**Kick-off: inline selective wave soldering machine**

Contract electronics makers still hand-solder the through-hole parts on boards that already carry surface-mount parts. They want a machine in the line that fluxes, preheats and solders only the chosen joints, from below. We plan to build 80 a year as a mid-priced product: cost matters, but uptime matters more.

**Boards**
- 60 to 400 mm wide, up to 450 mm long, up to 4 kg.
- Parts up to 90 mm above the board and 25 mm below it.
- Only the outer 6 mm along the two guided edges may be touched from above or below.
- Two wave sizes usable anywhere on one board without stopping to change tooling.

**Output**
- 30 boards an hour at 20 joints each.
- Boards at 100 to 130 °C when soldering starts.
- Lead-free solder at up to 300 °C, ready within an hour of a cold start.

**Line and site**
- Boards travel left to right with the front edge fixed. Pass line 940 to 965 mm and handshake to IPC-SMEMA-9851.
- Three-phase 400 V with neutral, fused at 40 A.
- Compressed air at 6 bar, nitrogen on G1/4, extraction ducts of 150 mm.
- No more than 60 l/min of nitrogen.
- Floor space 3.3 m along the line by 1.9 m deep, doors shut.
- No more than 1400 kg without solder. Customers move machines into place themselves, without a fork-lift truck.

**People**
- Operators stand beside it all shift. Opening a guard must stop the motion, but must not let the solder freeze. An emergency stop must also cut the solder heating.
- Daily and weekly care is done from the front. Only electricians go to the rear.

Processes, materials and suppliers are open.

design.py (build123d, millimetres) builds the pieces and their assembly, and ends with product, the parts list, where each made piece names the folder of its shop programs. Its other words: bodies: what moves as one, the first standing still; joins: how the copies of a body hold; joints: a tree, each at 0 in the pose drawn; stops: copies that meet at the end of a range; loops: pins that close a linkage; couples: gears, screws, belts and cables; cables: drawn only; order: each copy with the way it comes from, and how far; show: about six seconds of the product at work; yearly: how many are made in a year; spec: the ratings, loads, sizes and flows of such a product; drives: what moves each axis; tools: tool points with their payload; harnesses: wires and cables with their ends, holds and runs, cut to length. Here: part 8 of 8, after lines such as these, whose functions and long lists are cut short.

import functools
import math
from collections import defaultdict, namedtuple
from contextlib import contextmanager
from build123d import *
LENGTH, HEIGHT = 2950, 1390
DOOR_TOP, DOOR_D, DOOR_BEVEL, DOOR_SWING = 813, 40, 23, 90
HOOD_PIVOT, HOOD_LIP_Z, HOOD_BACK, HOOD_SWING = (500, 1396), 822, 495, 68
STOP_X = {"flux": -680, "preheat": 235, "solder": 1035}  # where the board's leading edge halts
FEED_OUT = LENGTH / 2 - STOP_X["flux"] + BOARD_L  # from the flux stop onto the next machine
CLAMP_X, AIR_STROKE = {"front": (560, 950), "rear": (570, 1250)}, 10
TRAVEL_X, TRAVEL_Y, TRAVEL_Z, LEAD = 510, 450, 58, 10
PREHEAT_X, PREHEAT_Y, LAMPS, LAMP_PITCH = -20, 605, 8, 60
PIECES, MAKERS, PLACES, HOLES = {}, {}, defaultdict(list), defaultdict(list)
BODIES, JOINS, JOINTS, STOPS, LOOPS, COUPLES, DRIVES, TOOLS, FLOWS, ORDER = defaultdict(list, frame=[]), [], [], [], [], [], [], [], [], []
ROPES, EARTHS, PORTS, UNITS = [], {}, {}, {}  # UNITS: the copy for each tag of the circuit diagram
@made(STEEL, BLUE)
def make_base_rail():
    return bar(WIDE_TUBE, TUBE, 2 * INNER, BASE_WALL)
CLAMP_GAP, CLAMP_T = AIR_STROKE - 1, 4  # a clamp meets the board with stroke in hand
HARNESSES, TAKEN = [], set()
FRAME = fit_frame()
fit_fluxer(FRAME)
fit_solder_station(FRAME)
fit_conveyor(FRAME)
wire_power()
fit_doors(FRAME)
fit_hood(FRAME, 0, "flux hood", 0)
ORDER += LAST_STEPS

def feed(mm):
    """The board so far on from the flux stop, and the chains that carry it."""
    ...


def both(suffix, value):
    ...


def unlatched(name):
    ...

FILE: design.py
# Supplies and loads, with their harnesses in brackets. X1 carries N and PE, and feeds X2, X3, X4 and X7, from which each drive has its own pair; PE terminals and drives also
# clamp their earthed rails. Frame, lamp tray, console, rear doors and the isolator's surround have earth studs.
# Mains 3 x 400 V, N, PE, 37 A in the worst phase, fused 40 A on site (Mains cable), through isolator Q1 (Feeder).
#   Main contactor K3, and behind it:
#     contactor K1, then a breaker and a solid-state relay for each heater; A2 drives the relays:
#       F1, V1, X4: eight lamps, 17 A (Lamps).  F2, V2, X3: hot air heater, 5.8 A (Hot air unit).  F3, V3, X3: top heater, 4.4 A (Top heater).
#     F6, contactor K2, 230 V 4 A a phase: servo drives T1, T2 for flux y and x (Flux table); T3 to T6 for solder y, x and the braked lifts (Solder axes);
#       inverters T12, T13 for the pumps (Pots). Each drive reads its encoder and home sensor.
#   F4 and F5, pot contactor K4, V4 and V5, X3: band and well heaters of the pots, 230 V 5.9 A (Pots).
#   F7, 230 V 5.6 A: supply G1, and over X2 computer A5 (Computer mains), two monitors (Console), two fans (Fan 1, Fan 2) and the blower, which runs on when its heater is cut (Hot air unit).
# 24 V 20 A from G1, its minus earthed.
#   F8, 9 A: logic and brakes of the servo drives; over K2 the stepper drivers T7, T8 and T11 for the front chains and the width (Front rail), T9 and T10 (Rear entry rail, Rear solder rail).
#   F9, 3.8 A: safety relay A4, which reads two stops, three hood and three door switches, two light curtains and two start buttons (Stops and interlocks), and drops K1, K2, K3
#     and the valves, jet and wire feeders, and for a stop K4 too; temperature controller A2 with six thermocouples and the pyrometer;
#     limiter A3, which drops K4 by the band heaters' thermocouples and K1 by the one over the lamps;
#     board A1 with board sensors, reed switches and wave probes (Front rail, Rear solder rail), jet and flow meter (Flux table), tank level (Flux tank), solder levels (Pots),
#     wire feeders (Solder axes), valves, gas and exhaust switches, light tower and both handshakes.
# The links from breaker to breaker are short taps in a duct (IEC 60204-1, 7.2.8). Where wires loop on from a terminal, they share a twin ferrule.
# A5 leads the drives by EtherCAT, A1, A2 and the inverters by Modbus, and camera and desk by USB.
# Air 6 bar, through Y2 (Air and nitrogen): 5 bar to valve terminal Y1 and seven cylinders, 0.5 to 1 bar to the flux tank (Flux air). Nitrogen, through Y3: 25 l/min to each pot (Pots).
product = {
    "name": "inline selective wave soldering machine",
    "yearly": 80,
    "pieces": {name: PIECES[name] for name in PLACES},
    "bodies": dict(BODIES),
    "joins": JOINS,
    "joints": JOINTS,
    "stops": STOPS,
    "loops": LOOPS,
    "couples": COUPLES,
    "drives": DRIVES,
    "tools": TOOLS,
    "cables": ROPES,
    "harnesses": HARNESSES,
    "order": ORDER,
    "show": [
        {"move": {**unlatched("solder front door"), "flux hood": HOOD_SWING, "flux stop": AIR_STROKE}, "seconds": 0.7},
        {"move": {"solder front door": DOOR_SWING, "flux x": -80, "flux y": 35}, "seconds": 0.6},
        {"move": {"flux x": -250, "solder x": -315}, "seconds": 0.4},
        {"move": {"flux y": 215, "solder y": 125}, "seconds": 0.4},
        {"move": {"flux x": -80, "flux stop": 0, "preheat stop": AIR_STROKE}, "seconds": 0.4},
        {"move": {**feed(STOP_X["preheat"] - STOP_X["flux"]), "flux hood": 0}, "seconds": 0.8},
        {"move": {"hot air fan": 1080, "preheat stop": 0, "solder stop": AIR_STROKE}, "seconds": 0.3},
        {"move": feed(STOP_X["solder"] - STOP_X["flux"]), "seconds": 0.8},
        {"move": {**both("clamp", CLAMP_GAP), **both("lift", TRAVEL_Z)}, "seconds": 0.6},
        {"move": {"solder x": -140}, "seconds": 1},
        {"move": {**both("clamp", 0), **both("lift", 0), "solder stop": 0}, "seconds": 0.5},
        {"move": {**feed(FEED_OUT), "solder x": -455, "solder y": 375}, "seconds": 1},
        {"move": {"width": 150}, "seconds": 0.6},
    ],
    "spec": {
        "size": [LENGTH, None, None],
        "grams": 1150000,
        "volts": 400, "watts": 22000, "bar": 6, "range_c": [20, 350],
        "hot": {**{f"{piece} heater-{k}": 350 for piece in ("Pot band", "Well") for k in (1, 2)}, "Top heater panel-1": 400, "Hot air heater-1": 450, **{f"Infrared lamp-{k + 1}": 600 for k in range(LAMPS)}},
        "wetted": [f"{piece}-{k}" for piece in ("Pot wall", "Pot floor", "Pump well", "Well floor", "Riser", "Riser core", "Nitrogen warmer") for k in (1, 2)] + ["Solder nozzle-1", "Narrow solder nozzle-1", "Drop jet-1"],
        "flows": FLOWS,
        "meets": ["lead-free solder", "flux", "nitrogen"],
        "mates": [["Monitor plate-1", "VESA 100"], ["Width motor bracket-1", "NEMA 23 mount"], ["Gas inlet-1", "G1/4"], ["Gas inlet-2", "G1/4"]],
    },
}
